**Hand-over after the visit: shop cleaning and display robot**

The customer fits out convenience stores and will lease this machine to chains with its own software and goods. Staff have no time to clean during opening hours, and the aisles have no room for another display stand. They want one self-driving robot that sweeps, vacuums and damp-wipes the floor while it offers snacks and plays advertisements.

**Needs**
- 1,000 a year, at a middle price.
- At most 430 mm across in plan, soft bristles aside, 1,250 mm high and 32 kg empty.
- Two open trays, for 15 kg below and 7.5 kg above.
- Travel at 0.25 m/s or more. Fully loaded, it climbs a 1 in 12 ramp and crosses 8 mm door strips.
- Fully loaded, it stays upright at the 10 degree tilt of the appliance standard.
- Sweep a path of at least 300 mm and wipe at least 190 mm. Dirty water must not go back on the floor.
- At least 3.5 litres of usable clean water, as much room for dirty water, and 0.4 litre for litter. Shop staff empty everything without tools.
- Two hours of cleaning per charge from a 19.2 V system, drawing about 110 W.
- IP24. The floors are wet, gritty and full of customers, so it must stop when touched and have an emergency stop.

**It must fit**
- The customer's dock: two contacts 115 mm apart, 107 mm above the floor, 21.9 V and 4 A.
- Their tablet, 242 x 160 x 8.4 mm, readable by a standing customer.
- Their shelf camera, 50 x 22 x 84 mm, with a 1/4-20 thread, looking from about 1 m up.

We have a general machine-building shop with machining, sheet metal, welding, printing and electronics assembly. The usual outside suppliers do moulding, casting, forging, profiles, springs, rubber and finishing.

The designer's answer:

**Loads that set the frame**

The robot weighs 27.5 kg, the goods 22.5 kg and the water nearly 5 kg, so I design for 55 kg, or 540 N. A 1 in 12 ramp asks for 45 N. With 2% rolling resistance (11 N) that makes 56 N. I size edges for 10 mm, to have margin over the 8 mm strips.

**1. Keeping grip under a load that doubles**

The body stands on three castors, one in front and two behind. Both driven wheels trail on one sprung rocker.
- *Rigid axle:* at the foot of the ramp it hangs clear. The castors touch 148 mm ahead of the axle and 165 mm behind it, so the gap is 148/12 x 165/313 = 6.5 mm.
- *Body carried on sprung wheels:* 221 N of goods on 4 N/mm would sink it 55 mm.

The rocker lets the tyres drop 8.4 mm and rise 3 mm. Two springs of 2 N/mm, squeezed from 62 to 30 mm, give about 63 N each. With the modules' own weight the tyres press with about 145 N, whatever the trays hold. Forwards, the drive presses the trailing wheels down by half its own force, so the ramp needs a grip of 56/173 = 0.32; backwards it lifts them as much, and the ramp needs 56/117 = 0.48. At a crest the 3 mm runs out and the robot rocks over its tyres; whether full trays stay steady then at 0.3 m/s is open, and it may have to slow down there. Acetal skids beside the castors, with toes 11 mm up, lift them over strips.

**2. Wheel drive**

| | Needed | Given |
|---|---|---|
| Torque per wheel | 56 N x 0.065 m / 2 = 1.8 N m | 4.4 N m rated |
| Speed | 0.25 m/s | 150 rpm x 18/60 = 45 rpm, 0.30 m/s on 130 mm tyres |

A 30 W planetary motor drives an 18:60 gear pair in a closed, greased case. Its 1.4 N m becomes 4.7 N m before gear losses. If a tyre takes half the robot's weight at a crest, the outer 6001 bearing sees 270 x 46/34.5 = 360 N, far below its rating. Power-off brakes hold the robot on a slope, and a button behind the door releases them for pushing.

**3. Dry litter first, water last**

Two side brushes throw litter inward, two soft wings gather it to a 42 x 12 mm mouth, and the mop follows. Wiping first would turn the litter to paste. At about 8 l/s the mouth sees 0.008/0.00048 = 17 m/s, enough for grit.

For wiping I choose a driven roller. A dragged cloth is cheaper, but it spreads its own dirt. The roller's nap runs past a scraper that sheds its water into a trough, a pump lifts that water to the waste tank, and a spray bar wets the nap again.

The motor lies inside the roller. Beside it, 113 mm of motor and neck would leave about 110 mm of the 224 mm between the end plates, too little for a 190 mm path. A 28 mm motor in a 30 mm bore leaves 1 mm all round. The unit trails 90 mm behind its pivot, so an edge lifts it: 6.5 degrees raise the roller 10 mm. Its own weight holds it down, so it needs no lift drive.

**4. Water and battery balance each other**

The tanks stand side by side on a shelf above the wheels and slide out to the rear. Stacked tanks of half the height, 79 mm, would be hard to wipe out by hand; these are 158 mm high with 80 mm fillers. The battery stands at the front against the water's weight. A bulkhead and board panel keep the electronics on the dry side.

**5. A lidar that sees under the goods**

On top of the mast it would look over low displays, and on the nose it would see only forward. It sits between drum and lower tray, where four 9 mm posts carry the stand. The posts line up with the lidar's own bars, so they share four blind angles of about 9 degrees each. The harness to the mast adds a fifth, on the left.

**6. Trays and display**

One 30 x 3 mm aluminium mast carries the upper tray, tablet and camera, and hides the harness. Lidar, stand, trays and mast stand 20 mm behind the axle. Right above it, the robot would stay upright to barely over 10 degrees with goods 70 mm forward, which is too thin. With 8 kg of tower, the 20 mm shift the centre of gravity by (22.5 + 8) x 20/55 = 11 mm, for an estimated 11.5 degrees with goods 70 mm forward or back. In each tray, a 3 mm steel spider between two moulded skins takes the load. With 15 kg spread evenly, a spoke sees 24.5 N x 57 mm / 48 mm³ = 29 MPa. A single heavy box on the rim is much worse: over one spoke, 147 N x 102 mm / 48 mm³ = 312 MPa, past the 235 MPa yield unless ring and skins share it, so the spokes must be stiffened.

**7. Touch**

The bumper moves 3 mm on two sprung rods, which break light beams halfway. Fully loaded, at a grip of 0.5, the robot needs 0.3²/(2 x 1.05) = 43 mm to stop, since braking takes load off the trailing wheels, so lidar and range sensors must slow it to 0.08 m/s before contact. The emergency stop faces the rear, under the upper tray.

**Making it at 1,000 a year**
- Shell, covers, pan, ducts and trays: moulded ABS. The volume pays for tools; draft and even walls follow.
- Frame: laser-cut S235, bent where needed and zinc plated, so it needs no tooling.
- Tanks: rotomoulded HDPE, closed and hollow, from low-cost tools.
- Gear cases: die-cast A380, one casting for both sides, machined at joint and bores.
- Mop hood: aluminium extrusion, since its section is constant.
- Mop plates, yoke and scraper: stainless steel. Roller plugs and idle cap: PBT, which doesn't swell in water.
- Bought: motors, pumps, blower, castors, bearings, battery, sensors, navigation computer, switches.

**Cables and hoses**
- An 8 mm harness makes half a turn under the stand at 27.5 mm radius, then rises inside the mast. One plug parts the tower's leads, another the shell's.
- Leads to the board panel have slack for service. Four silicone hoses of 4 mm bore join tanks, pumps and mop.

**Assembly**
1. Base plate: guides, pillars, skids, rocker, castors, duct, blower.
2. Mop unit, pan and brushes from below; then wheel modules, springs, pumps and battery cradle.
3. Tank bay, then deck with lidar and posts.
4. Battery and board panel from the rear; plug the leads from the front.
5. Shell, bumper, top cover.
6. Stand, mast and lower tray as one tower; then upper tray, camera and tablet.
7. Mop drawer, bin, tanks, door.

Staff pull out the mop drawer to the right, and bin and tanks to the rear. Changing the battery means taking out door, tanks and board panel.

**Check against the brief**

The changes named below are not yet in the model, above all the soft sensing edges round the drum's foot and tray rims.

| Target | Verdict |
|---|---|
| 430 mm in plan | Met: 390 mm over the bumper strip, and 410 mm over the emergency stop |
| 1,250 mm high | Met: 1,115 mm |
| 32 kg | Met by design mass, 27.5 kg |
| 15 and 7.5 kg | Met for spread goods; load on one rim to be tested once the spokes are stiffer |
| 0.25 m/s | Met: 0.30 m/s |
| 1 in 12 ramp | Torque met; grip on a wet floor to be tested, also for stopping downhill |
| 8 mm strips | To be tested; estimated grip needed for 10 mm is 0.5 to 0.6, forwards, and about twice that backwards. Wet tyres may not give the first, nor dry ones the second, so it needs flatter skid ramps or stronger wheel springs |
| 10 degree tilt | To be tested; estimate 11.5 degrees with goods 70 mm forward or back. Toward a front corner, where the tipping line passes 105 mm from the axle's middle, it is less and has to be worked out |
| 300 and 190 mm paths | Met: 351 and 214 mm |
| Dirty water kept off the floor | To be tested |
| 3.5 litres each way | Met: about 4.2 clean until the sensor reports empty; waste reports full at about 4.3 |
| 0.4 litre of litter | Met: over 0.5 below the inlet |
| Emptying without tools | Met: magnets hold door and mop drawer, bin and tanks slide out |
| Two hours | Met by calculation: 19.2 x 15 / 110 = 2.6 h when new; the 2.1 h at 80% capacity hang on the measured draw |
| 110 W | To be measured; the ratings of blower, roller, pumps, brakes, computer, lidar and cameras alone make 104 W, so blower or roller may have to run slower |
| IP24 | To be tested |
| Stop on touch | Partly missed: only the front 138 degrees of the drum's foot sense touch, and it pushes on after contact. The controller must let it approach people at no more than 0.08 m/s. On the level it then still rolls on 0.08²/(2 x 1.05) = 3 mm at a grip of 0.5 and 5.5 mm at half that, plus its delay, while the bumper has only 1.5 mm left once its beams break. Before release it needs a soft sensing edge that takes this up, right round the drum's foot and both tray rims, and up to 14 mm deep at front and rear to stay within 430 mm. How the edge passes door, mop drawer and charging contacts, how soft it is and how it is wired have to be worked out. Down a wet ramp the tyres may slide, and it leans on a person with up to 45 - 11 = 34 N |
| Emergency stop | Met: its two contacts each open one drive relay |
| Dock, tablet, camera | Tablet and camera met: middle of the screen 983 mm up and tilted 28 degrees, lens 1.1 m up. The 34 mm charging plates, 115 mm apart and 107 mm up, suit the dock; whether the dock's contacts reach past the soft edge must be checked |
| Middle price | Not costed |

Another weak spot is the base plate. Landing fully loaded from a 10 mm step, it sees an estimated 150 to 215 MPa, close to the yield of S235. Every strip repeats most of that load, so the plate must get ribs or stronger steel. A drop test comes first.

design.py (build123d, millimetres) builds the pieces and their assembly, and ends with product, the parts list, where each made piece names the folder of its shop programs. Its other words: bodies: what moves as one, the first standing still; joins: how the copies of a body hold; joints: a tree, each at 0 in the pose drawn; stops: copies that meet at the end of a range; couples: gears, screws, belts and cables; rolls: how it runs on the floor; springs: their two ends; cables: drawn only; order: each copy with the way it comes from, and how far; show: about six seconds of the product at work; along: threaded on before the wire is fixed; carries: the load of its use; yearly: how many are made in a year; spec: the ratings, loads, sizes and flows of such a product; drives: what moves each axis; tools: tool points with their payload. Part 1 of 5:

FILE: design.py
"""Shop cleaning and display robot. The front is -y, the robot's left is +x."""
import math

from build123d import *


# ---------------------------------------------------------------- sizes: drum
WALL, THIN_WALL, SEAM, BOND = 3, 2.5, 0.3, 0.05
DRAFT, SLIGHT_DRAFT, SHUT_OFF = 1, 0.6, 4  # degrees; the last is for faces on which a mould shuts
ROOT_R, RECESS_R = 0.8, 0.5  # at the roots of ribs, rims and bosses, and beside a screw's head in its recess
DRUM_R, DRUM_FOOT, DRUM_RIM, DRUM_TOP, TOP_BEVEL = 192, 28, 306, 324, 12
BAND_Z, BAND_AZ = 281, 45  # the black top dips to BAND_Z between two slants
SLANT_FOOT, SLANT_HEAD, LENS_FOOT, LENS_END = -26, 10, -12, 25  # along the wall from BAND_AZ
SLOT_Z, FRAME_W, FRAME_H, SLOT_W, SLOT_H, FRAME_PROUD, FRAME_DEEP = 211, 187, 40, 167, 21, 1.4, 4
SLIT_Z, SLIT_W, SLIT_H = 257, 2.5, 42
DOCK_Z, DOCK_W, DOCK_H = 140, 57, 14
CONTACT_AZ, CONTACT_Z, CONTACT, CONTACT_T, CONTACT_SUNK = 17.5, 107, 34, 1.5, 1
CORNER_AZ, CORNER_Z, CORNER_W, CORNER_HIGH, CORNER_LOW = 44.5, 108, 23, 40, 24
SIDE_AZ, SIDE_Z, SIDE_W, SIDE_H = 90, 85, 22, 61
VENT_ZS, VENT_W, VENT_H = (210, 252), 42, 2
SENSOR_DEEP, SENSOR_PITCH, PCB_T = 9.5, 20, 1.6
LUG_AZS, LUG_R, LUG_SPAN = (65, 114, -114, -65), 171, 12
DOOR_AZ, DOOR_LEAN, DOOR_SILL, DOOR_RELIEF, MAGNET_ZS = 57.5, 3, 53, 2, (72, 114)
MOP_ARCH = [(51, 27), (52, 38), (63, 48), (97, 48), (108, 38), (120, 32), (121, 27)]  # the mop's drawer comes out to the right
BUTTON_HOLE, POST_SEAL, LIDAR_SEAL = 19.2, 14, 75
BUMPER_AZ, BUMPER_LOW, BUMPER_HIGH, BUMPER_T, BUMPER_TRAVEL = 69, 38, 75, 2.2, 3
STRIP_AZ, STRIP_LOW, STRIP_HIGH, STRIP_T = 67, 43, 67, 1
KEY_HOLE, TOUCH_AZ, TOUCH_SPAN, TOUCH_Z, TOUCH_H, TOUCH_T = 3.5, 38.5, 45, 59, 15, 0.25

# ---------------------------------------------------------------- sizes: frame
PLATE_T, SHEET_T, THIN_T = 5, 3, 2
BASE_Z, BASE_R, SHELF_Z, DECK_Z = 48, 188, 133, 303
BASE_TOP, SHELF_TOP, DECK_TOP = BASE_Z + PLATE_T, SHELF_Z + SHEET_T, DECK_Z + PLATE_T
BAY_X, BAY_FRONT, BAY_REAR, FLANGE_X, BULKHEAD_Y = 149, -105, 95, 166, -92
BAY_H, BAY_MID = DECK_Z - SHELF_TOP, (DECK_Z + SHELF_TOP) / 2
TIE_Y, TIE_DZ = -99, 55  # screws between side walls and bulkhead
TYRE_X, TYRE_NOTCH = 133, 48  # the tyres rise as far as the shelf, which is notched over them
HATCH_X, HATCH_Z, HATCH_TOP, PANEL_LAP, PANEL_Y = 133, 181, 291, 11, BULKHEAD_Y + THIN_T  # boards and battery come out through the bulkhead
WELL_X, WELL_REAR = 78, -77  # the battery is lifted 15, drawn back under the depth camera's bracket, and rises through a notch in shelf and bulkhead
CLINCH = {3: (4.2, 6.3, 1.5), 4: (5.4, 7.9, 2)}  # hole, body and height of self-clinching nuts


def pair(*points):
    """Each point and its mirror image across the robot's middle."""
    return [(side * x, *rest) for x, *rest in points for side in (1, -1)]


def grid(w, h, x=0, y=0):
    return [(x + i * w / 2, y + j * h / 2) for j in (-1, 1) for i in (1, -1)]


def from_mast(points):
    """Points that are measured from the mast's middle, in the robot's coordinates."""
    return [(x, y + TOWER_Y, *rest) for x, y, *rest in points]


def polar(r, angle):
    return r * math.cos(math.radians(angle)), r * math.sin(math.radians(angle))


def polar_from(centre, r, angle):
    return tuple(c + d for c, d in zip(centre, polar(r, angle)))


def bearing_point(r, az):
    """The point at radius r, az degrees round from the front toward the left."""
    return polar(r, az - 90)


PILLAR_AF, PILLARS = 8, pair((134, -101), (130, 120))
WALL_SCREWS, PANEL_SCREWS = grid(319, 84), pair((139, 196), (139, 288))
COVER_SCREWS = pair((105, -98), (105, 98))
LUG_SCREWS = [bearing_point(LUG_R, az) for az in LUG_AZS]
PAN_Z, PAN_R, PAN_REAR, PAN_SIDE, PAN_TAIL, PAN_SHOULDER, PAN_SCREWS = 24.5, 184, 29, 90, 60, -40, pair((86, -147), (70, -54), (38.5, 21))
MOUTH_W, MOUTH_D, MOUTH_Y, THROAT_W, THROAT_D = 42, 12, 9, 41, 11
LIP_Z, NOTCH_W, NOTCH_H, WING_TIP = 0.5, 36, 11, (62, -36)  # two wings gather what passes between the brushes
SKIRT_SCREWS = pair((17, 22.5), (44, -7))
PAN_DROPS, REAR_DROPS, DROP_TILT = pair((21, 170), (55, 170)), pair((151, 180)), 35  # bearing and radius; they see an edge 30 mm or more ahead of every wheel
DROP_SPACER = 15  # the rear sensors hang level with the shell's rim, and look out under it
CASTERS, CASTER_BAY_X, CASTER_BAY_Y = [(0, -160), *pair((42, 153))], 41.5, -122
CASTER_D, CASTER_W, CASTER_TRAIL, CASTER_PITCH = 36, 18, 12, 32
CASTER_SCREWS = [p for x, y in CASTERS for p in grid(CASTER_PITCH, CASTER_PITCH, x, y)]
SKIDS, SKID_T, SKID_L, SKID_TOP, SKID_FLAT, SKID_Z, SKID_TOE = [*pair((36.5, -156)), (0, 154)], 8, 62, 44, 4, 3, 11  # they lift the castors over a 10 mm step, either way
SKID_HOLES, SKID_THREAD = [(0, s * 12) for s in (1, -1)], 14
SKID_SCREWS = [(x + dx, y + dy) for x, y in SKIDS for dx, dy in SKID_HOLES]
FLOOR_HOLES, FLOOR_HOLE = pair((78, -86), (119, 132)), 10  # for the leads of the drop sensors
GUIDE_FRONT, GUIDE_REAR, GUIDE_X, GUIDE_W, GUIDE_H, GUIDE_SCREWS = -171, -127, 50.5, 22, 15, pair((56, -158), (56, -140))
ROD_X, ROD_Z, ROD_D, ROD_Y, ROD_L, ROD_THREAD, CLIP_GROOVE = 45, 62, 6, -178, 63.5, 7, 0.75
ROD_GROOVE, ROD_AF, ROD_FLAT = GUIDE_FRONT + THIN_T - ROD_Y, 5, 2  # flats key each rod to the bumper while its screw is turned
BUMPER_SPRING = dict(wire=0.7, outer=8.6, active_coils=15, free_length=52, fitted_length=GUIDE_REAR - GUIDE_FRONT - 2 * THIN_T - 0.7)
BARRIER_Y, BARRIER_PITCH = -113, 22  # the rods break the beams at half their travel
BARRIER_SCREWS = pair(*[(ROD_X + s * BARRIER_PITCH / 2, BARRIER_Y) for s in (-1, 1)])
BATTERY_W, BATTERY_D, BATTERY_H, BATTERY_Y = 152, 69, 102, -128.5  # six 33140 cells
CRADLE_Z, CRADLE_H, CRADLE_LEGS, PAD_T = 70, 18, grid(140, 46, 0, BATTERY_Y), 2
BATTERY_Z = CRADLE_Z + THIN_WALL + PAD_T
BOARD_W, BOARD_H, BOARD_CORNER, BOARD_X, BOARD_Z, STANDOFF = 170, 104, 3, -40, 237, 8
BOARD_HOLES = [(x, y * (BOARD_H / 2 - 5)) for x in (5 - BOARD_W / 2, 0, BOARD_W / 2 - 5) for y in (-1, 1)]
COMPUTER_X, COMPUTER_Z, COMPUTER_HOLES = 84, 240, grid(49, 78)
STANDOFFS = [(BOARD_X + x, BOARD_Z + z) for x, z in BOARD_HOLES] + [(COMPUTER_X + x, COMPUTER_Z + z) for x, z in COMPUTER_HOLES]
LEVEL_SENSORS, TANK_SENSOR = [(122, 274), (-120, 160)], (120, 160)  # waste tank full, 18 under its ceiling; clean tank empty; waste tank in place
RESISTOR_Y, RESISTOR_L, RESISTOR_W, RESISTOR_H, RESISTOR_PITCH = -73, 90, 30, 12, 80  # the base plate takes its heat
RESISTOR_SCREWS = pair((RESISTOR_PITCH / 2, RESISTOR_Y))
SWITCH_Y, SWITCH_Z, SWITCH_XS, SWITCH_FOOT = 130, 76, (68, 96), 113  # power and brake release, behind the door
NOSE_Y, NOSE_SCREWS, DEPTH_PITCH, SPEAKER_PITCH, SPEAKER_SPACER = -145.5, pair((24, -133)), 45, 33, 20

# ---------------------------------------------------------------- sizes: wheel modules
WHEEL_D, WHEEL_W, TRACK, RIM_D = 130, 28, 300, 118
MOTOR_SLOPE = 25  # the motor lies ahead of the axle and above it
CASE_X, CASE_H, CASE_FLOOR, CASE_R, LOBE_R, COVER_T = 104, 24, 4, 36.5, 21, 3
MODULE, PINION_TEETH, GEAR_TEETH, BACKLASH = 1, 18, 60, 0.08
GEAR_CENTRES = MODULE * (PINION_TEETH + GEAR_TEETH) / 2
MOTOR_D, MOTOR_SPIGOT, MOTOR_PCD, MOTOR_SHAFT, MOTOR_L, BRAKE_L = 36, 22, 28, 8, 85, 15
MOTOR_HOLES = [polar(MOTOR_PCD / 2, 45 + 90 * k) for k in range(4)]
CASE_SCREWS = [polar(CASE_R + 1.5, s * 125) for s in (1, -1)] + [(36, s * 26) for s in (1, -1)]
CASE_DOWELS, DOWEL_SLIP = [polar(CASE_R + 0.5, s * 100) for s in (1, -1)], 3.05
PAD_R, PAD_W, PAD_ANGLE, SPRING_SEAT_D, SPRING_SEAT_R = 40, 26, 90 - MOTOR_SLOPE, 20.5, 38  # the seat leaves 4.5 of wall over the gear
AXLE_D, BEARING_D, BEARING_W = 12, 28, 8  # 6001
SEAT_D, SLIDING_SEAT_D, WAVE_H = BEARING_D - 0.02, BEARING_D + 0.02, 1.4  # N7 holds the inner bearing; the outer one slides in G7 against a wave washer
INNER_BEARING, GEAR_Z, GEAR_FACE, GEAR_L, SPACER = -4, 10.5, 10, 17, 3  # outward from the motor's face
CASE_BACK, ANVIL_WAY, END_CAP_W = INNER_BEARING - 3.5, 22, 3  # through this bore an anvil backs the inner ring while the axle is pressed in; a cap then shuts it
OUTER_BEARING = GEAR_Z + GEAR_L + SPACER
HUB_Z, WHEEL_Z = OUTER_BEARING + BEARING_W + SPACER, TRACK / 2 - CASE_X
HUB_END, AXLE_END = WHEEL_Z + WHEEL_W / 2, WHEEL_Z + WHEEL_W / 2 - 0.2
KEY, KEY_L, KEY_DEPTH, KEYWAY_TOP = 4, 16, 2.5, 7.8  # DIN 6885
KEY_ZS = (GEAR_Z + GEAR_L / 2 + 0.3, HUB_Z + 9)
PINION_Z, PINION_HUB, PINION_HUB_D, PINION_L, SET_SCREW_Z = 3.5, 6.5, 16, 17.5, 3.5

# ---------------------------------------------------------------- sizes: rocker
# The body stands on its three castors. Both wheel modules trail on one rocker, which two springs press down: the tyres carry 145 N, whatever the load.
ROCKER_Y, ROCKER_Z, ROCKER_D, BUSH_D, BUSH_L, ROCKER_PLAY = -72, 36, 12, 14, 15, 0.3
BLOCK_L, BLOCK_W, BLOCK_H, BLOCK_PITCH, BLOCK_THREAD = 36, 15, 25, 24, 10
BLOCK_X = CASE_X + ROCKER_PLAY + 1 + BLOCK_W / 2
BLOCK_SCREWS = pair(*[(BLOCK_X, ROCKER_Y + s * BLOCK_PITCH / 2) for s in (1, -1)])
ARM_OUTLINE = [(-84, 24.5), (-62, 24.5), (14, 41), (27, 62), (14, 88), (-14, 113), (-34, 111), (-64, 92), (-63, 54), (-84, 44)]
SPRING_X, SPRING_Z = CASE_X + CASE_H / 2, WHEEL_D / 2 + SPRING_SEAT_R
WHEEL_SPRING = dict(wire=1.8, outer=20, active_coils=9, free_length=62, fitted_length=SHELF_Z - SPRING_Z)  # 2 N/mm, 63 N each
BUFFER_H, BUFFER_TIP, BUFFER_STUD, DROOP_BUFFER_H = 27, 6, 3, 6  # the wheels rise 3 mm and drop 8.4
BUFFERS, DROOP_BUFFERS = pair((SPRING_X, 0)), pair((86, -31.5))

# ---------------------------------------------------------------- sizes: cleaning units
BRUSH_AZ, BRUSH_R, BRUSH_TURNS, TUFT_SLOPE, TUFT_L, TUFT_BEND = 42, 165, (20, 109), 18, 56, 3.7
BRUSH_Z, BRUSH_D, BRUSH_H, TUFT_ROOT, TUFT_Z, TUFT_D = 12, 34, 8.5, 12, 4.2, 3
BRUSH_BOSS, DUST_RING_BORE, DUST_RING_T = 12, 11.6, 4
BRUSH_OFFSET = 7  # shaft from the middle of its gearbox
BRUSH_MOTOR_HOLES = [(polar(15.5, a)[0], polar(15.5, a)[1] - BRUSH_OFFSET) for a in (30, 150, 270)]
ROLLER_Y, ROLLER_D, ROLLER_L, TUBE_D, TUBE_T, PLUG_LIP = 80, 40, 218, 32, 1, 2
ROLLER_Z = ROLLER_D / 2
HOOD_X, HOOD_R, HOOD_T, HOOD_FRONT, HOOD_REAR, HOOD_TOP, HOOD_LOW = 112, 21, 1.5, 52, 120, 32.5, 10.5
PLATE_X, HOOD_PORTS, MOP_WINDOW, MOP_WINDOW_R = HOOD_X + SHEET_T, [(56, 29), (116.5, 29.4)], (238, 42), 4
MOP_PIVOT_Y, MOP_STOP_Y, MOP_PIN_Z, PIN_D, STOP_HOLE = -10, -25, 36, 6, 8.2  # the mop trails 90 behind two pins and lies on the floor by its weight
MOP_LIFT, YOKE_Z, YOKE_H, YOKE_SCREW_XS, NOSE_H = 6.5, 29, 14, (-60, 0, 60), 10  # degrees: the roller rises 10 mm
HANGER_X, HANGER_Y, HANGER_L, YOKE_PLAY = 83, (MOP_PIVOT_Y + MOP_STOP_Y) / 2, 29, 0.5
HANGER_SCREWS = grid(136, 16, 0, HANGER_Y)
MOP_MOTOR_D, MOP_MOTOR_L, DOG_D, DOG_AF, DOG_L, DOG_DEEP, DOG_PLAY = 28, 95, 14, 9, 9, 7, 1  # the motor lies inside the roller; its dog only drives
NECK_D, NECK_L, NECK_THREAD, NECK_AF, NECK_END = 15, 18, 12, 10.5, 10  # the motor's fixed neck carries the roller's hub on a 6802 bearing
SPRAY_D, SPRAY_FROM, HOSE_X, JETS, JET_PITCH, JET_D = 5, -108, 126, 11, 20, 0.5
SPRAY_Y, SPRAY_Z = polar_from((ROLLER_Y, ROLLER_Z), (ROLLER_D + SPRAY_D) / 2 - 0.3, -13)  # between scraper and floor, its holes in the nap
TROUGH_END, TROUGH_Y, TROUGH_W, TROUGH_H, TROUGH_WALL, TROUGH_PEGS = 110, 112, 12.5, 12.5, 1.5, pair((90, 115.75))
SCRAPER_Z, SCRAPER_T, STRAINER_SLOT, PICKUP_FROM, PICKUP_Z, PICKUP_SEAL = 25, 1, 1, 100, 18.5, 8
CAP_MAGNETS, GRIP_L, GRIP_W, GRIP_Z, GRIP_HOLE = [(54.5, 17), (124.5, 17)], 46, 30, 15.5, 20
DUCT_W, DUCT_FRONT, DUCT_REAR, DUCT_H, PORT_W, PORT_H, PORT_Z = 46, 0, 18, 76, 30, 20, 112
DUCT_SCREWS = pair((DUCT_W / 2 + 5, MOUTH_Y))
BLOWER_X, BLOWER_Z, BLOWER_D, BLOWER_T, INLET_D, BLOWER_FACE = -59, 92, 62, 29, 32, DUCT_REAR + 0.4
BLOWER_SCREWS = [(BLOWER_X + s * 14, 2) for s in (1, -1)]
BIN_X, BIN_Y, BIN_W, BIN_D, BIN_H, BIN_WALL, RUNNER = -29, 85.6, 132, 130, 73, 2, 3  # half a litre under its inlet, 1 litre in all
BIN_Z, RUNNER_PITCH = BASE_TOP + RUNNER, 108
FILTER_X, FILTER_W, FILTER_H, FILTER_T, FILTER_SILL, PLENUM = -54, 70, 58, 20, 7, 5  # it stands clear of the grit, and the blower draws on its whole face
RAIL_W, RAIL_T, RAIL_FRONT, RAIL_REAR, RAIL_FLARE, RAIL_SCREW_YS = 14, 8, 44, 150, (10, 30), (50, 110)  # the bin's guides
RAIL_XS = [BIN_X + s * (BIN_W + RAIL_W) / 2 for s in (1, -1)]
RAIL_SCREWS = [(x, y) for x in RAIL_XS for y in RAIL_SCREW_YS]
PUMPS, PUMP_PITCH, BARB = [(83.5, 18), (55.5, 18)], 38, 4.8  # waste, clean, for silicone hose 4 x 6.5
PUMP_SCREWS = [(x, y + s * PUMP_PITCH / 2) for x, y in PUMPS for s in (1, -1)]
TANK_IN, TANK_OUT, TANK_FRONT, TANK_R, TANK_H, TANK_WALL = 3, 147, BULKHEAD_Y + 7, 184.5, 158, 3  # 4.8 litres up to the filler
GLIDE_W, GLIDE_L, GLIDE_T, GLIDE_XS = 12, 190, 1, (56, 112)
TANK_Z, FILLER, FILLER_D = SHELF_TOP + GLIDE_T, (56, 118), 80  # a hand passes the filler to wipe the tank out
VALVE_X, VALVE_Z, VALVE_D, RISER_D, RISER_Y, RISER_R, RISER_TOP = 92, 154, 14, 8, -50, 16, 288
BREATHER, BREATHER_D = (72, 18), 12  # in the ceiling over the water's centre, where braking doesn't raise it; its membrane passes air only
CATCH, CATCH_W, CATCH_L, CATCH_DEEP = (30, 100), 30, 26, 2  # a foot of each tank drops into the shelf
PULL_AZ, PULL_R, PULL_W, PULL_D, PULL_LIP, PULL_H = 160, 142, 70, 18, 21, 35  # four fingers hook in behind a lip, and lift the foot out
STRAP_NUTS, STRAP_T = [(22, 40), (128, 40)], 1.5  # the handle lies over the full tank's centre
DIVIDER_H, DIVIDER_FRONT, DIVIDER_REAR, DIVIDER_TABS, DIVIDER_TAB = 20, WELL_REAR + 2, 146, (-50, 110), 24

# ---------------------------------------------------------------- sizes: stand, trays and mast
TOWER_Y = 20  # lidar, stand, trays and mast stand this far behind the axle, against goods that lie forward
POST_D, POST_L, POST_THREAD, POSTS = 9, 72, 11, grid(120, 120)
STAND_Z, STAND_W = DECK_TOP + POST_L, 144
LIDAR_D, LIDAR_H, TURRET_D, TURRET_H, LIDAR_HOLES = 70, 40, 56, 16, [polar(27, 90 + 120 * k) for k in range(3)]
HARNESS_D, HARNESS_X, HARNESS_Y, HARNESS_SLOPE = 8, 55, TOWER_Y - 20, 35
HARNESS_BEND, HARNESS_ENTRY = HARNESS_X / 2, 90  # half a turn brings it under the mast from the rear, between two flange bolts
SOCKET_Y, SOCKET_L, SOCKET_W, SOCKET_FACE, MAST_PLUG_D, MAST_PLUG_L = TOWER_Y - 14.5, 25, 20, 16, 16, 30  # the plug passes the mast's bore
SOCKET_SCREWS = [(HARNESS_X, SOCKET_Y + s * 6) for s in (1, -1)]
TRAY_R, TRAY_H, TRAY_ZS = 183, 72, (388, 670)
OVAL_AZ, OVAL_Z, OVAL_W, OVAL_H, BEZEL_W, BEZEL_H, BEZEL_PROUD = 30, 35, 14, 31, 28, 48, 2.2
LINER_R, LINER_FLOOR, TRAY_SCREW_R = 166, 16, 155
TRAY_SCREWS = [bearing_point(TRAY_SCREW_R, 30 + 60 * k) for k in range(6)]
LEAD_HOLES, COWL_SCREWS = [(0, -100), (8, 118)], [(0, -120), (0, -82)]
KEY_WAY, PLUG_HEAD, PLUG_SEAT = 10, 13, 1.5  # the posts' screws are turned from above, through the lower tray
LOWER_COWL, UPPER_COWL = dict(nose=-163, width=32, depth=20), dict(nose=-137, width=26, depth=9, root_width=40, root_depth=24)
MAST_D, MAST_T, MAST_Z, MAST_TOP = 30, 3, STAND_Z + PLATE_T, 1054
FLANGE_D, FLANGE_T, FLANGE_HUB, FLANGE_H, FLANGE_BORE = 90, 6, 44, 32, 30.1
FLANGE_BOLTS, HUB_SCREW_ZS, HUB_LEAD_Z = [polar(35, 45 + 90 * k) for k in range(4)], (13, 25), 16
UPPER_FLANGE_Z = TRAY_ZS[1] + WALL
CLAMP_H, CLAMP_PITCH, CLAMP_TOP, CLAMP_GAP, LEAD_D, USB_HOLE = 18, 42, 19, 1, 7, 13
TABLET_CLAMP_Z, CAMERA_CLAMP_Z, USB_BELOW = 944, 1028, 26
POD_W, POD_L, POD_H, POD_FACE, STOP_BELOW, POD_SCREWS = 50, 56, 36, 165, 19, pair((18.5, 150))  # under the upper tray's rear rim, clear of all goods
DOG_SCREW_L, DOG_POINT_D, DOG_POINT_L, CAP_SCREW_Z = 10, 3.5, 2.5, 8
CAP_D, CAP_Z, CAP_H = 41, 1040, 26
TABLET_W, TABLET_H, TABLET_T = 242, 160, 8.4
HOLDER_W, HOLDER_H, HOLDER_TILT, HOLDER_Y, HOLDER_Z = 260, 170, 28, 65, 978  # middle of its back
HOLDER_SCREWS, HOLDER_MOUNTS, ARM_TOP = grid(250, 140), grid(22, 36, 0, -14), 1000
CAMERA_W, CAMERA_D, CAMERA_H, CAMERA_X, CAMERA_Y, CAMERA_Z = 50, 22, 84, -30, -42, 1031

UP, DOWN, LEFT, RIGHT, FRONT, REAR = (0, 0, 1), (0, 0, -1), (1, 0, 0), (-1, 0, 0), (0, -1, 0), (0, 1, 0)
CUT, KEEP, ASIDE = Mode.SUBTRACT, Mode.INTERSECT, Mode.PRIVATE
MIDDLE = ((0, 0),)


# ---------------------------------------------------------------- sketches and planes
def slope(angle):
    return math.tan(math.radians(angle))


def level(z):
    return Plane.XY.offset(z)


def facing(y):
    """The plane at y that looks to the front: x across, z up."""
    return Plane.XZ.offset(-y)


def across(x):
    """The plane at x that looks to the left: y across, z up."""
    return Plane.YZ.offset(x)


def rect(plane, w, h, r=0, at=MIDDLE, turn=0):
    with BuildSketch(plane) as sketch:
        with Locations(*at):
            RectangleRounded(w, h, r, rotation=turn) if r else Rectangle(w, h, rotation=turn)
    return sketch.sketch


def disc(plane, d, at=MIDDLE, bore=0):
    with BuildSketch(plane) as sketch:
        with Locations(*at):
            Circle(d / 2)
            if bore:
                Circle(bore / 2, mode=CUT)
    return sketch.sketch


def oval(plane, length, width, at=MIDDLE, turn=0):
    with BuildSketch(plane) as sketch:
        with Locations(*at):
            SlotOverall(length, width, rotation=turn)
    return sketch.sketch


def hexagon(plane, flats):
    with BuildSketch(plane) as sketch:
        RegularPolygon(flats / 2, 6, major_radius=False)
    return sketch.sketch


def flatted(plane, d, flats, at=MIDDLE, turn=0):
    with BuildSketch(plane) as sketch:
        add(disc(Plane.XY, d, at))
        add(rect(Plane.XY, flats, d + 1, at=at, turn=turn), mode=KEEP)
    return sketch.sketch


def outline(plane, points, r=0):
    area = sum(x0 * y1 - x1 * y0 for (x0, y0), (x1, y1) in zip(points, [*points[1:], points[0]]))
    with BuildSketch(plane) as sketch:
        Polygon(*(points if area > 0 else points[::-1]), align=None)
        if r:
            fillet(sketch.vertices(), r)
    return sketch.sketch


def profile(*points):
    """Half a section (radius, z), to revolve about z."""
    return outline(Plane.XZ, points)


def folded(plane, points, t):
    """The section of sheet t thick along a middle line, bent to an inside radius of t."""
    line = [Vector(point) for point in points]
    normals = [Vector(UP).cross(b - a).normalized() for a, b in zip(line, line[1:])]
    mitres = [(m + n) * t / 2 / (1 + m.dot(n)) for m, n in zip([normals[0], *normals], [*normals, normals[-1]])]
    left, right = ([tuple(point + mitre * side)[:2] for point, mitre in zip(line, mitres)] for side in (1, -1))
    with BuildSketch(plane) as sketch:
        add(outline(Plane.XY, left + right[::-1]))
        for k in range(1, len(line) - 1):
            inside, outside = (left, right) if normals[k - 1].cross(normals[k]).Z > 0 else (right, left)
            for corner, r in ((inside[k], t), (outside[k], 2 * t)):
                fillet(sketch.vertices().sort_by_distance(corner)[0], r)
    return sketch.sketch


def both_sides(points):
    """A closed outline from its left half."""
    return [*points, *[(-x, y) for x, y in reversed(points)]]


def boss(d, z0, z1, at=MIDDLE, mode=Mode.ADD, draft=DRAFT):
    """Round bosses or cored holes, d across at z0 and narrowing toward z1."""
    with Locations(*[Location((x, y, z0), (0 if z1 > z0 else 180, 0, 0)) for x, y in at]):
        return Cone(d / 2, d / 2 - abs(z1 - z0) * slope(draft), abs(z1 - z0), align=(Align.CENTER, Align.CENTER, Align.MIN), mode=mode)


def holes(plane, d, at, depth):
    extrude(disc(plane, d, at), amount=depth, mode=CUT)


def countersinks(plane, d, at):
    """Seats for ISO 10642 heads."""
    with Locations(*[plane.location * Pos(x, y) for x, y in at]):
        Cone(d / 2, 1.12 * d, 0.62 * d, align=(Align.CENTER, Align.CENTER, Align.MAX), mode=CUT)


def inside_corners(part, z=None):
    """The sharp hollow edges of a part: all of them, or those that lie at the height z."""
    def hollow(face, edge):
        here, others = edge @ 0.5, [other for other in sides[edge] if other is not face]
        return any(face.normal_at(here).cross(other.normal_at(here)).dot(edge % 0.5) < -0.5 for other in others)

    sides = {}
    for face in part.faces():
        for edge in face.edges():
            if z is None or all(abs((edge @ u).Z - z) < 0.001 for u in (0, 0.5, 1)):
                sides.setdefault(edge, []).append(face)
    return [edge for edge, faces in sides.items() if hollow(faces[0], edge)]


def drum_r(z):
    return DRUM_R - (z - DRUM_FOOT) * slope(SLIGHT_DRAFT)


def tray_r(z):
    return TRAY_R - (TRAY_H - z) * slope(SLIGHT_DRAFT)


def on_wall(r, az, z, lean):
    """A plane on a round wall: x along it, y up it, z out of it."""
    x, y = bearing_point(1, az)
    return Plane((r * x, r * y, z), (-y, x, 0), (x, y, slope(lean)))


def on_drum(az, z):
    return on_wall(drum_r(z), az, z, SLIGHT_DRAFT)


def on_tray(az, z0=0):
    return on_wall(tray_r(OVAL_Z), az, z0 + OVAL_Z, -SLIGHT_DRAFT)


def skin(r, outer, inner):
    """A curved layer between two depths under a wall of radius r that touches the plane z = 0."""
    with BuildPart() as layer:
        extrude(disc(Plane.XZ, 2 * (r - outer), [(0, -r)], 2 * (r - inner)), amount=60, both=True)
    return layer.part


def drum_band(z0, z1, outer=0, inner=WALL):
    """The section of the drum's wall between two heights and two depths."""
    return profile((drum_r(z0) - inner, z0), (drum_r(z0) - outer, z0), (drum_r(z1) - outer, z1), (drum_r(z1) - inner, z1))


def sector(section, az, span, mode=Mode.ADD):
    """Revolves a section over span degrees, centred az degrees round from the front."""
    return revolve(Rot(0, 0, az - 90 - span / 2) * section, Axis.Z, span, mode=mode)


# ---------------------------------------------------------------- drum
def dock_outline(plane, more=0):
    return rect(plane, DOCK_W + 2 * more, DOCK_H + 2 * more, max(3 + more, 1))


def side_outline(plane, more=0):
    return rect(plane, SIDE_W + 2 * more, SIDE_H + 2 * more, max(4 + more, 1))


def corner_outline(plane, more=0, side=1):
    w, lean = CORNER_W / 2 + more, (CORNER_HIGH - CORNER_LOW) / 2 / CORNER_W
    h = (CORNER_HIGH + CORNER_LOW) / 4 + more * math.hypot(1, lean)
    return outline(plane, [(-side * w, -h - lean * w), (side * w, lean * w - h), (side * w, h - lean * w), (-side * w, h + lean * w)], max(2 + more, 1))


def slot_outline(plane, more=0):
    return rect(plane, SLOT_W + 2 * more, SLOT_H + 2 * more, 5 + more)


def door_wedge(gap=0):
    """The room of the rear door; it widens upward."""
    apex = gap / math.sin(math.radians(DOOR_AZ)) - 3
    with BuildPart() as wedge:
        x, y = polar(400, 90 - DOOR_AZ)
        extrude(outline(level(DRUM_TOP), [(0, apex), (x, y + apex), (-x, y + apex)]), amount=DOOR_SILL + gap - DRUM_TOP, taper=DOOR_LEAN)
    return wedge.part


def mop_arch():
    with BuildPart() as arch:
        extrude(outline(across(-DRUM_R), MOP_ARCH), amount=60)
    return arch.part


def front_dip():
    """The room of the black band and the status lenses."""
    rise = DRUM_RIM - BAND_Z
    notch = [(SLANT_FOOT - 4, 0), (LENS_FOOT, 0), (LENS_END, rise - 5), (LENS_END + 2, rise + 9), (SLANT_FOOT - 4, rise + 9)]
    with BuildPart() as dip:
        sector(drum_band(BAND_Z, DRUM_TOP, -2, 8), 0, 76)
        for side in (1, -1):
            extrude(outline(on_drum(side * BAND_AZ, BAND_Z).offset(2), [(side * u, v) for u, v in notch]), amount=-14)
    return dip.part


def make_drum_shell(machined=True):
    with BuildPart() as shell:
        revolve(drum_band(DRUM_FOOT, DRUM_RIM), Axis.Z)
        extrude(slot_outline(on_drum(0, SLOT_Z).offset(1), 3.3), amount=-30, taper=1.2, mode=CUT)
        chamfer(shell.faces().sort_by(SortBy.AREA)[-1].inner_wires()[0].edges(), ROOT_R)  # it clears the root of the frame's collar
        r = drum_r(DRUM_RIM) - WALL
        lug = profile((r + 1, DRUM_RIM - 2.5), (r - 3, DRUM_RIM - 2.5), (r - 3.1, DECK_TOP), (LUG_R - 6, DECK_TOP), (LUG_R - 6, DECK_TOP + WALL),
                      (r - 0.7, DECK_TOP + WALL), (r - 0.6, DRUM_RIM), (r + 1, DRUM_RIM))
        for az in LUG_AZS:  # the shell hangs on the deck by four lugs
            sector(lug, az, LUG_SPAN)
        holes(level(DECK_TOP), 4.5, LUG_SCREWS, WALL)
        add(door_wedge(), mode=CUT)
        extrude(rect(level(DOOR_SILL), 14, 10, at=[(0, DRUM_R - 2)]), amount=-0.8, taper=DOOR_LEAN, mode=CUT)  # room for the scar of the door's gate
        add(front_dip(), mode=CUT)
        for side in (1, -1):
            extrude(side_outline(on_drum(side * SIDE_AZ, SIDE_Z).offset(0.5)), amount=-6, taper=2, mode=CUT)
            for z in VENT_ZS:
                extrude(rect(on_drum(side * SIDE_AZ, z).offset(0.5), VENT_W, VENT_H, 0.8), amount=-6, taper=2, mode=CUT)
            seat = on_drum(side * CONTACT_AZ, CONTACT_Z).offset(-CONTACT_SUNK)
            extrude(rect(seat, CONTACT + 0.4, CONTACT + 0.4, 7.2), amount=2, taper=-22, mode=CUT)
            if machined:
                holes(seat, 6, MIDDLE, -4)
                extrude(corner_outline(on_drum(side * CORNER_AZ, CORNER_Z).offset(0.5), side=side), amount=-6, mode=CUT)
        extrude(dock_outline(on_drum(0, DOCK_Z).offset(0.5), 0.1), amount=-8, taper=2, mode=CUT)
        extrude(rect(on_drum(0, SLIT_Z).offset(0.5), SLIT_W, SLIT_H, 1), amount=-5, taper=2, mode=CUT)  # the loudspeaker's slit
        extrude(oval(facing(-DRUM_R), 19, 12, pair((ROD_X + 3.5, ROD_Z))), amount=-14, taper=DRAFT, mode=CUT)  # for the bumper's rods and leads
        add(mop_arch(), mode=CUT)
    return shell.part


def make_rear_door():
    face = facing(PILLARS[2][1] + PILLAR_AF / 2)
    magnets = pair(*[(PILLARS[2][0], z) for z in MAGNET_ZS])
    with BuildPart() as door:
        extrude(disc(face, 12, magnets), amount=-22, taper=-DRAFT)
        extrude(disc(face, 6.5, magnets), amount=-22, taper=DRAFT, mode=CUT)
        holes(face, 8.1, magnets, -3)
        for w, h in ((1.2, 20), (8, 1.2)):  # a cross of ribs holds the bin on its gaskets
            extrude(rect(facing(BIN_REAR - 0.2), w, h, at=[(BIN_X, (PORT_Z + BLOWER_Z) / 2)]), amount=-40, taper=-SLIGHT_DRAFT)
        revolve(drum_band(DOOR_SILL, DRUM_RIM, 1, 60), Axis.Z, mode=KEEP)
        add(sector(drum_band(DOOR_SILL, DRUM_RIM), 180, 130, ASIDE) & door_wedge(SEAM))
        relief = [(DRUM_R, DRUM_RIM), (0, DRUM_RIM - DRUM_R * slope(DOOR_RELIEF)), (0, DRUM_TOP), (DRUM_R, DRUM_TOP)]
        extrude(outline(across(0), relief), amount=DRUM_R, both=True, mode=CUT)  # its corners rise as it tips out
        outside = facing(DRUM_R + 1)
        extrude(rect(outside, 70, 28, 8, [(0, DRUM_RIM)]), amount=14, taper=DRAFT, mode=CUT)  # finger notch
        extrude(rect(outside, 56, 4, 1.5, [(x, 70 + 10 * k) for x in (-70, 0, 70) for k in range(5)]), amount=34, taper=SLIGHT_DRAFT, mode=CUT)  # exhaust grille
    return door.part


def cover_profile(inset, foot):
    r, knee = drum_r(DRUM_TOP - TOP_BEVEL), DRUM_TOP - TOP_BEVEL - inset * slope(22.5)
    with BuildSketch(Plane.XZ) as sketch:
        Polygon((0, foot), (drum_r(foot) - inset, foot), (drum_r(knee) - inset, knee), (r - TOP_BEVEL - inset * slope(22.5), DRUM_TOP - inset), (0, DRUM_TOP - inset), align=None)
        fillet([v for v in sketch.vertices() if v.X > 1 and v.Y > foot + 1], 5 - inset)
    return sketch.sketch


def skirt_relief():
    """The room under the cover's rim, from one slant round the rear to the other."""
    rise = DRUM_RIM - BAND_Z
    slant = [(SLANT_FOOT - 1.5, -1), (SLANT_HEAD, rise + SEAM), (LENS_END, rise + SEAM), (LENS_END, -1)]
    with BuildPart() as relief:
        sector(drum_band(BAND_Z, DRUM_RIM + SEAM, -6, 6), 180, 260)
        for side in (1, -1):
            extrude(outline(on_drum(side * BAND_AZ, BAND_Z).offset(6), [(side * u, v) for u, v in slant]), amount=-14)
    return relief.part


def make_top_cover():
    under = DRUM_TOP - THIN_WALL
    with BuildPart() as cover:
        revolve(cover_profile(0, BAND_Z + SEAM), Axis.Z)
        revolve(cover_profile(THIN_WALL, BAND_Z + SEAM), Axis.Z, mode=CUT)
        add(skirt_relief(), mode=CUT)
        boss(14.5, under, DECK_TOP, COVER_SCREWS)  # screw wells
        boss(10, DRUM_TOP, DECK_TOP + THIN_WALL, COVER_SCREWS, CUT)
        holes(level(DECK_TOP), 4.5, COVER_SCREWS, THIN_WALL)
        holes(level(under), POST_SEAL, from_mast(POSTS), THIN_WALL)
        holes(level(under), LIDAR_SEAL, from_mast(MIDDLE), THIN_WALL)
        extrude(oval(level(under), *COVER_SLOT, [(HARNESS_X, SOCKET_Y)], 90), amount=THIN_WALL, mode=CUT)
    return cover.part


def window(shape, z, turn=0):
    """A flush pane with a flange behind the wall, and two bosses for its sensor."""
    r, posts = drum_r(z), [polar(s * SENSOR_PITCH / 2, 90 + turn) for s in (1, -1)]
    with BuildPart() as pane:
        add(extrude(shape(level(1), -SEAM), amount=-12, mode=ASIDE) & skin(r, 0.15, WALL + 1))
        add(extrude(shape(level(1), 3), amount=-12, mode=ASIDE) & skin(r, WALL + BOND, WALL + 1.6))
        add(extrude(shape(level(1), -2), amount=-12, mode=ASIDE) & skin(r, 1.8, 8), mode=CUT)
        boss(4.6, -1.7, -SENSOR_DEEP, posts)
        holes(level(-SENSOR_DEEP), 1.7, posts, SENSOR_DEEP - 2)
    return pane.part


def make_dock_window():
    return window(dock_outline, DOCK_Z, 90)


def make_corner_window():
    return window(corner_outline, CORNER_Z)


def make_side_window():
    return window(side_outline, SIDE_Z)


def make_slot_frame():
    r = drum_r(SLOT_Z)
    with BuildPart() as frame:
        add(extrude(rect(level(2), FRAME_W, FRAME_H, 12), amount=-36, mode=ASIDE) & skin(r, -FRAME_PROUD, -BOND))
        add(extrude(slot_outline(level(1), 3), amount=-30, taper=1.2, mode=ASIDE) & skin(r, -1, FRAME_DEEP))
        fillet(inside_corners(frame.part), ROOT_R)
        extrude(slot_outline(level(2), 0.3), amount=-32, taper=DRAFT, mode=CUT)
    return frame.part


def make_slot_window():
    with BuildPart() as pane:
        extrude(slot_outline(level(0), 4), amount=-36)
        add(skin(drum_r(SLOT_Z), FRAME_DEEP + BOND, FRAME_DEEP + 1.6), mode=KEEP)
    return pane.part


def make_left_status_lens():
    r, rise = drum_r(BAND_Z), DRUM_RIM - BAND_Z
    lit = [(SLANT_FOOT + 0.8, SEAM), (LENS_FOOT - 0.1, SEAM), (LENS_END - SEAM, rise - 4.8), (LENS_END + 0.3, rise - 0.1), (SLANT_HEAD + SEAM, rise - 0.1)]
    flange = [(SLANT_FOOT - 1, -5), (LENS_FOOT + 2, -5), (LENS_END + 5, rise - 8), (LENS_END + 5, rise), (SLANT_HEAD - 2, rise), (SLANT_FOOT - 1, 1)]
    with BuildPart() as lens:
        add(extrude(outline(level(1), lit, 0.6), amount=-12, mode=ASIDE) & skin(r, 0.2, WALL + 1))
        add(extrude(outline(level(1), flange, 2), amount=-12, mode=ASIDE) & skin(r, WALL + BOND, WALL + 1.2))
    return lens.part


def make_right_status_lens():
    with BuildPart() as lens:
        add(mirror(make_left_status_lens(), Plane.YZ, mode=ASIDE))
    return lens.part


def make_charging_plate():
    with BuildPart() as plate:
        extrude(rect(level(0), CONTACT, CONTACT, 7), amount=CONTACT_T)
    return plate.part


BUMPER_R = DRUM_R + BUMPER_T  # its arc is centred BUMPER_TRAVEL ahead of the drum's


def make_bumper():
    rods, seat = pair((ROD_X, ROD_Z)), ROD_Y + BUMPER_TRAVEL
    with BuildPart() as bumper:
        extrude(disc(facing(seat + ROD_FLAT), 10, rods), amount=20, taper=-DRAFT)
        extrude(disc(level(BUMPER_LOW), 2 * BUMPER_R - 2), amount=BUMPER_HIGH - BUMPER_LOW, mode=KEEP)
        sector(profile((DRUM_R, BUMPER_LOW), (BUMPER_R - 1, BUMPER_LOW), (BUMPER_R, BUMPER_LOW + 2), (BUMPER_R, BUMPER_HIGH - 3), (BUMPER_R - 1, BUMPER_HIGH), (DRUM_R, BUMPER_HIGH)), 0, 2 * BUMPER_AZ)
        extrude(flatted(facing(seat), ROD_D + 0.2, ROD_AF + 0.2, rods, 90), amount=-ROD_FLAT, mode=CUT)
        holes(facing(seat), 3.4, rods, THIN_WALL)  # screws under the strip
        extrude(disc(facing(seat - THIN_WALL), 6.2, rods), amount=18, taper=-DRAFT, mode=CUT)
    return bumper.part


KEY_HOLE_AZ = math.degrees(math.asin(ROD_X / BUMPER_R))


def make_bumper_strip():
    with BuildPart() as strip:
        sector(profile((BUMPER_R, STRIP_LOW), (BUMPER_R + STRIP_T, STRIP_LOW), (BUMPER_R + STRIP_T, STRIP_HIGH), (BUMPER_R, STRIP_HIGH)), 0, 2 * STRIP_AZ)
        for s in (1, -1):  # a hexagon key reaches the bumper's screws
            holes(on_wall(BUMPER_R - 1, s * KEY_HOLE_AZ, ROD_Z, 0), KEY_HOLE, MIDDLE, 3)
    return strip.part


# ---------------------------------------------------------------- trays and mast
def bowl_profile(inset):
    with BuildSketch(Plane.XZ) as sketch:
        Polygon((0, inset), (tray_r(inset) - inset, inset), (TRAY_R - inset, TRAY_H), (0, TRAY_H), align=None)
        fillet([v for v in sketch.vertices() if v.X > 1 and v.Y < 10], 5 - inset)
    return sketch.sketch


def make_tray_bowl():
    with BuildPart() as bowl:
        revolve(bowl_profile(0), Axis.Z)
        revolve(bowl_profile(WALL), Axis.Z, mode=CUT)
        holes(level(0), FLANGE_D + 1, MIDDLE, WALL)
        holes(level(0), 3.4, TRAY_SCREWS + COWL_SCREWS + POD_SCREWS, WALL)
        holes(level(0), 8, LEAD_HOLES, WALL)
        holes(level(0), KEY_WAY, POSTS, WALL)
        holes(level(0), PLUG_HEAD + 0.2, POSTS, PLUG_SEAT)
        x, y = bearing_point(tray_r(OVAL_Z) - WALL / 2, OVAL_AZ)  # one slide forms both openings; the bezels cover them
        extrude(oval(facing(y - 10), OVAL_H + 5.2, OVAL_W + 4.4, pair((x, OVAL_Z)), 90), amount=-20, taper=DRAFT, mode=CUT)
    return bowl.part


LINER_RIM = TRAY_R - WALL - 1
LINER_DOME, LINER_DOME_R = 38, 28  # it covers the hub of the mast flange


def liner_line(depth):
    """The liner's section from the mast to the rim, depth under its upper face."""
    floor, top, lean = LINER_FLOOR + WALL - depth, TRAY_H - depth, slope(DRAFT)
    return [(MAST_D / 2 + 0.5, LINER_DOME - depth), (LINER_DOME_R - depth, LINER_DOME - depth), (LINER_DOME_R - depth + (LINER_DOME - depth - floor) * lean, floor),
            (LINER_R + depth - (top - floor) * lean, floor), (LINER_R + depth, top), (LINER_RIM, top)]


def make_tray_liner():
    seat = WALL + SHEET_T
    with BuildPart() as liner:
        with BuildSketch(Plane.XZ) as section:
            Polygon(*liner_line(0), *reversed(liner_line(WALL)), align=None)
            for depth, radii in ((0, (4.5, 1.5, 1.5, 3)), (WALL, (1.5, 4.5, 4.5, 3))):
                for corner, r in zip(liner_line(depth)[1:5], radii):
                    fillet(section.vertices().sort_by_distance((*corner, 0))[0], r)
        revolve(axis=Axis.Z)
        boss(7, LINER_FLOOR + 1, seat, TRAY_SCREWS)
        for k in range(1, 6):  # ribs stand on the spider's spokes
            extrude(rect(level(LINER_FLOOR + 1), 95, 1.9, at=[bearing_point(100, 60 * k)], turn=60 * k - 90), amount=seat - LINER_FLOOR - 1, taper=DRAFT)
        fillet(inside_corners(liner.part, LINER_FLOOR), ROOT_R)
        boss(2.45, seat, seat + 10.5, TRAY_SCREWS, CUT, SLIGHT_DRAFT)
        holes(level(LINER_FLOOR), KEY_WAY, POSTS, WALL)
        holes(level(LINER_FLOOR + WALL), PLUG_HEAD + 0.2, POSTS, -PLUG_SEAT)
    return liner.part


def make_tray_spider():
    with BuildPart() as spider:
        with BuildSketch() as sketch:
            Circle(TRAY_SCREW_R + 10)
            Circle(TRAY_SCREW_R - 10, mode=CUT)
            Circle(FLANGE_D / 2 + 8)
            for k in range(3):
                Rectangle(32, 2 * TRAY_SCREW_R, rotation=60 * k)
            fillet([v for v in sketch.vertices() if Vector(v).length < TRAY_SCREW_R and abs(v.Y) > 1], 5)
        extrude(amount=SHEET_T)
        for d, at in ((FLANGE_HUB + 4, MIDDLE), (6.6, FLANGE_BOLTS), (3.4, TRAY_SCREWS), (3, COWL_SCREWS + POD_SCREWS), (8, LEAD_HOLES)):
            holes(level(0), d, at, SHEET_T)
    return spider.part


def make_sensor_bezel():
    r = tray_r(OVAL_Z)
    with BuildPart() as bezel:
        extrude(oval(level(-1), BEZEL_H, BEZEL_W, turn=90), amount=1.4)
        extrude(oval(level(0.4), BEZEL_H, BEZEL_W, turn=90), amount=BEZEL_PROUD - 0.4, taper=50)
        add(skin(r, -BOND, 10), mode=CUT)
        extrude(oval(level(0.2), OVAL_H + 4.2, OVAL_W + 4.2, turn=90), amount=-WALL, taper=2)
        extrude(oval(level(BEZEL_PROUD), OVAL_H + 0.2, OVAL_W + 0.2, turn=90), amount=-6, taper=SLIGHT_DRAFT, mode=CUT)
    return bezel.part


def lower_cowl_body(inset):
    nose, width, depth = LOWER_COWL.values()
    with BuildSketch() as plan:
        with Locations((0, (nose + inset) / 2)):
            Rectangle(width - 2 * inset, -nose - inset)
        Circle(26 - inset)
        fillet([v for v in plan.vertices() if v.Y < -1], 4 - inset / 2)
    with BuildPart() as body:
        extrude(plan.sketch, amount=inset - depth, taper=DRAFT)
    return body.part


def lower_cowl_notches():
    with BuildPart() as notches:
        extrude(rect(level(0), 80, STAND_W + 2), amount=STAND_Z - TRAY_ZS[0] - SEAM, taper=SHUT_OFF)  # the cowl passes under the stand plate
        extrude(rect(level(0), 20, 14, at=[polar(26, HARNESS_ENTRY)], turn=HARNESS_ENTRY), amount=THIN_WALL - LOWER_COWL["depth"], taper=SHUT_OFF)  # the harness comes in here
    return notches.part

def make_lower_cable_cowl():
    depth = LOWER_COWL["depth"]
    with BuildPart() as cowl:
        add(lower_cowl_body(0))
        add(lower_cowl_body(THIN_WALL), mode=CUT)
        boss(8, 1 - depth, 0, COWL_SCREWS)
        fillet(inside_corners(cowl.part, THIN_WALL - depth), THIN_WALL / 2)
        boss(4, -depth, 0, COWL_SCREWS, CUT, 0.8)
        add(lower_cowl_notches(), mode=CUT)
    return cowl.part


def upper_cowl_body(inset):
    nose, width, depth, root_width, root_depth = UPPER_COWL.values()
    with BuildPart() as body:
        extrude(outline(level(0), both_sides([(width / 2 - inset, nose + inset), (root_width / 2 - inset, 0)]), 4 - inset / 2), amount=-root_depth, taper=DRAFT)
        extrude(outline(across(0), [(nose, inset - depth), (0, inset - root_depth), (0, -40), (nose, -40)]), amount=30, both=True, mode=CUT)
    return body.part


def upper_cowl_mouth():
    """The room at the cowl's open end, and that of the mast's flange."""
    with BuildPart() as mouth:
        extrude(rect(level(0), 60, 32), amount=-UPPER_COWL["root_depth"] - 1, taper=SHUT_OFF)
        boss(FLANGE_D + 1.5, 0, WALL - FLANGE_T - SEAM, draft=SHUT_OFF)
    return mouth.part


def make_upper_cable_cowl():
    with BuildPart() as cowl:
        boss(8.6, -20, 0, COWL_SCREWS)
        add(upper_cowl_body(1), mode=KEEP)
        add(upper_cowl_body(0) - upper_cowl_body(THIN_WALL))
        fillet(inside_corners(cowl.part), 1)
        for x, y in COWL_SCREWS:
            boss(6.4, -20, -6, [(x, y)], CUT)
        holes(level(0), 3.4, COWL_SCREWS, -8)
        boss(FLANGE_HUB + 2, 0, -30, mode=CUT)
        add(upper_cowl_mouth(), mode=CUT)
    return cowl.part


def make_stand_post():
    with BuildPart() as post:
        extrude(disc(level(0), POST_D), amount=POST_L)
        chamfer(post.edges().filter_by(GeomType.CIRCLE), 0.3)
        holes(level(0), 5, MIDDLE, POST_THREAD)
        holes(level(POST_L), 5, MIDDLE, -POST_THREAD)
    return post.part


def make_stand_plate():
    with BuildPart() as plate:
        extrude(rect(level(0), STAND_W, STAND_W, 10), amount=PLATE_T)
        for d, at in ((MAST_D - 2 * MAST_T, MIDDLE), (5.5, POSTS), (6, FLANGE_BOLTS)):
            holes(level(0), d, at, PLATE_T)
        extrude(oval(level(0), 24, HARNESS_D + 3, at=[polar(12, HARNESS_ENTRY)], turn=HARNESS_ENTRY), amount=PLATE_T, mode=CUT)  # the harness bends up through it
    return plate.part


def make_mast_flange():
    bore, hub = FLANGE_BORE / 2, FLANGE_HUB / 2
    with BuildPart() as flange:
        revolve(profile((bore + 0.5, 0), (FLANGE_D / 2, 0), (FLANGE_D / 2, FLANGE_T), (hub + 1, FLANGE_T), (hub, FLANGE_T + 1), (hub, FLANGE_H - 1), (hub - 1, FLANGE_H),
                        (bore + 0.5, FLANGE_H), (bore, FLANGE_H - 0.5), (bore, 0.5)), Axis.Z)
        holes(level(0), 6.6, FLANGE_BOLTS, FLANGE_T)
        holes(facing(hub), 5, [(0, z) for z in HUB_SCREW_ZS], 10)  # two dog-point screws pin and press the mast
        holes(facing(-hub), LEAD_D, [(0, HUB_LEAD_Z)], -10)
    return flange.part


MAST_LEADS = [(-1, UPPER_FLANGE_Z - HUB_LEAD_Z), (1, UPPER_FLANGE_Z + 8)]  # side and height: rim sensors and stop button
MAST_USB = [(1, TABLET_CLAMP_Z - USB_BELOW), (-1, CAMERA_CLAMP_Z - USB_BELOW)]  # a moulded USB-C plug passes these holes
MAST_SCREW_ZS = [MAST_Z + z for z in HUB_SCREW_ZS] + [UPPER_FLANGE_Z - z for z in HUB_SCREW_ZS]


def make_mast():
    with BuildPart() as mast:
        extrude(disc(level(0), MAST_D, bore=MAST_D - 2 * MAST_T), amount=MAST_TOP - MAST_Z)
        holes(facing(0), DOG_POINT_D + 0.1, [(0, z - MAST_Z) for z in MAST_SCREW_ZS], -MAST_D)
        holes(across(0), 3, [(0, CAP_Z + CAP_SCREW_Z - MAST_Z)], -MAST_D)
        for d, places in ((LEAD_D, MAST_LEADS), (USB_HOLE, MAST_USB)):
            for side, z in places:
                holes(facing(0), d, [(0, z - MAST_Z)], -side * MAST_D)
    return mast.part


CLAMP_SCREWS = pair((CLAMP_PITCH / 2, 0))


def saddle_body():
    extrude(disc(Plane.XZ, 2 * CLAMP_TOP), amount=CLAMP_H / 2, both=True)
    extrude(rect(level(CLAMP_GAP), CLAMP_PITCH, 4.5), amount=CLAMP_TOP - CLAMP_GAP - 3, taper=1.5)
    extrude(rect(level(CLAMP_GAP), 60, CLAMP_H), amount=CLAMP_TOP, taper=1.5, mode=KEEP)
    boss(10.5, CLAMP_GAP, CLAMP_TOP, CLAMP_SCREWS, draft=1.5)
    extrude(disc(Plane.XZ, MAST_D), amount=CLAMP_H, both=True, mode=CUT)


def make_clamp_saddle():
    with BuildPart() as saddle:
        saddle_body()
        boss(5.8, CLAMP_GAP, CLAMP_TOP, CLAMP_SCREWS, CUT, 2)
    return saddle.part


def make_tapped_saddle(tapped=True):
    """Its two threads take the clamp screws from one end, and the screws of the fitting from the other."""
    with BuildPart() as saddle:
        saddle_body()
        for z, to in ((CLAMP_GAP, CLAMP_GAP + 7), (CLAMP_TOP, CLAMP_TOP - 7)):  # cored leads for the drill
            boss(3.2, z, to, CLAMP_SCREWS, CUT, 2)
        if tapped:
            holes(level(CLAMP_GAP), 4, CLAMP_SCREWS, CLAMP_TOP)
    return saddle.part


def cap_profile(inset):
    with BuildSketch(Plane.XZ) as sketch:
        Polygon((0, 0), (CAP_D / 2 - inset, 0), (CAP_D / 2 - inset - 0.5, CAP_H - inset), (0, CAP_H - inset), align=None)
        fillet([v for v in sketch.vertices() if v.X > 1 and v.Y > 1], 6 - inset)
    return sketch.sketch


def make_mast_cap(drilled=True):
    seat = MAST_TOP - CAP_Z
    with BuildPart() as cap:
        for k in range(3):  # ribs centre it on the tube, and stop on its end
            extrude(rect(level(CAP_H - 2), CAP_D, 2, turn=60 * k), amount=2 - CAP_H, taper=SLIGHT_DRAFT)
        revolve(cap_profile(1), Axis.Z, mode=KEEP)
        boss(MAST_D + 0.6, 0, 6, mode=CUT, draft=3)
        holes(level(0), MAST_D + 0.1, MIDDLE, seat)
        boss(27.4, seat, CAP_H, mode=CUT)
        add(revolve(cap_profile(0), Axis.Z, mode=ASIDE) - revolve(cap_profile(THIN_WALL), Axis.Z, mode=ASIDE))
        holes(level(CAP_H), BUTTON_HOLE, MIDDLE, -THIN_WALL)
        if drilled:
            holes(across(0), 3.4, [(0, CAP_SCREW_Z)], -CAP_D)
    return cap.part


STOP_FACE = Plane((0, POD_FACE - STOP_BELOW * slope(DRAFT), -STOP_BELOW), RIGHT, (0, 1, -slope(DRAFT)))


def pod_body(inset):
    with BuildPart() as body:
        extrude(rect(level(0), POD_W - 2 * inset, POD_L - 2 * inset, 6 - inset, [(0, POD_FACE - POD_L / 2)]), amount=inset - POD_H, taper=DRAFT)
    return body.part


def make_stop_pod(drilled=True):
    with BuildPart() as pod:
        add(pod_body(0))
        add(pod_body(THIN_WALL), mode=CUT)
        boss(10.4, 1 - POD_H, 0, POD_SCREWS)
        fillet(inside_corners(pod.part), THIN_WALL / 2)
        boss(7, -POD_H, -6, POD_SCREWS, CUT)
        holes(level(0), 3.4, POD_SCREWS, -6)
        if drilled:
            holes(STOP_FACE, 16.2, MIDDLE, -WALL)
    return pod.part


HOLDER = Plane((0, HOLDER_Y, HOLDER_Z), RIGHT, (0, *polar(1, HOLDER_TILT)))  # y up the screen, z out of it
HOLDER_FRONT = WALL + TABLET_T + 2


def make_tablet_back():
    with BuildPart() as back:
        extrude(rect(level(0), HOLDER_W, HOLDER_H, 8), amount=WALL)
        extrude(rect(level(0), 2, HOLDER_H - 12, 0.8, pair((HOLDER_W / 2 - 16, 0))), amount=-2.5)  # stiffening ribs
        extrude(rect(level(0), HOLDER_W - 40, 2, 0.8, [(0, s * (HOLDER_H / 2 - 7)) for s in (1, -1)]), amount=-2.5)
        holes(level(0), 2.5, HOLDER_SCREWS, WALL)
        holes(level(0), 3.4, HOLDER_MOUNTS, WALL)
        countersinks(level(WALL), 3, HOLDER_MOUNTS)
        extrude(oval(level(0), 18, 10, [(0, -56)]), amount=WALL, mode=CUT)  # for the tablet's lead
    return back.part


def make_tablet_frame():
    with BuildPart() as frame:
        extrude(rect(level(WALL), HOLDER_W, HOLDER_H, 8), amount=HOLDER_FRONT - WALL, taper=DRAFT)
        extrude(rect(level(WALL), HOLDER_W - 4, HOLDER_H - 4, 6), amount=TABLET_T, taper=DRAFT, mode=CUT)
        fillet(inside_corners(frame.part), 1)
        boss(7.4, WALL + TABLET_T, WALL, HOLDER_SCREWS)
        extrude(rect(level(WALL + TABLET_T), 2, 4, at=grid(160, TABLET_H + 4.4)), amount=-TABLET_T, taper=DRAFT)  # ribs centre the tablet
        holes(level(WALL), 1.7, HOLDER_SCREWS, 7.5)
        extrude(rect(level(HOLDER_FRONT), TABLET_W - 14, TABLET_H - 14, 3), amount=-2, mode=CUT)
    return frame.part


def make_tablet_bracket():
    t, foot = SHEET_T, TABLET_CLAMP_Z - 12
    back = HOLDER.offset(-t / 2)
    knee = back.origin + back.y_dir * ((ARM_TOP - back.origin.Z) / back.y_dir.Z)
    end = back.from_local_coords((0, -42, 0))
    with BuildPart() as bracket:
        extrude(folded(across(0), [(CLAMP_TOP + t / 2, foot), (CLAMP_TOP + t / 2, ARM_TOP), (knee.Y, knee.Z), (end.Y, end.Z)], t), amount=27, both=True)
        extrude(rect(facing(CLAMP_TOP), 20, 90, 3, pair((27, TABLET_CLAMP_Z + 57))), amount=-t, mode=CUT)
        extrude(rect(level(ARM_TOP - 6), 20, 200, at=pair((27, 0))), amount=10, mode=CUT)
        extrude(rect(HOLDER, 20, 200, at=pair((27, 0))), amount=-t, mode=CUT)
        holes(facing(CLAMP_TOP), 4.5, pair((CLAMP_PITCH / 2, TABLET_CLAMP_Z)), -t)
        holes(HOLDER, 3, HOLDER_MOUNTS, -t)
    return bracket.part


CAMERA_SCREW = (CAMERA_X - 11, CAMERA_Y)


def make_camera_bracket():
    t, y, low, x = SHEET_T, -CLAMP_TOP - SHEET_T / 2, CAMERA_CLAMP_Z - 24, CAMERA_SCREW[0] + 9
    web = [(x, low), (27, CAMERA_CLAMP_Z - 8), (27, CAMERA_CLAMP_Z + 8), (x + t, CAMERA_CLAMP_Z + 8), (x + t, CAMERA_Z - 3 * t), (x, CAMERA_Z - 3 * t)]
    with BuildPart() as bracket:
        extrude(folded(across(x), [(y, low), (y, CAMERA_Z - t / 2), (CAMERA_Y - 10, CAMERA_Z - t / 2)], t), amount=-18)
        extrude(outline(facing(-CLAMP_TOP), web), amount=t)
        holes(facing(-CLAMP_TOP), 4.5, pair((CLAMP_PITCH / 2, CAMERA_CLAMP_Z)), t)
        holes(level(CAMERA_Z), 6.6, [CAMERA_SCREW], -t)
    return bracket.part
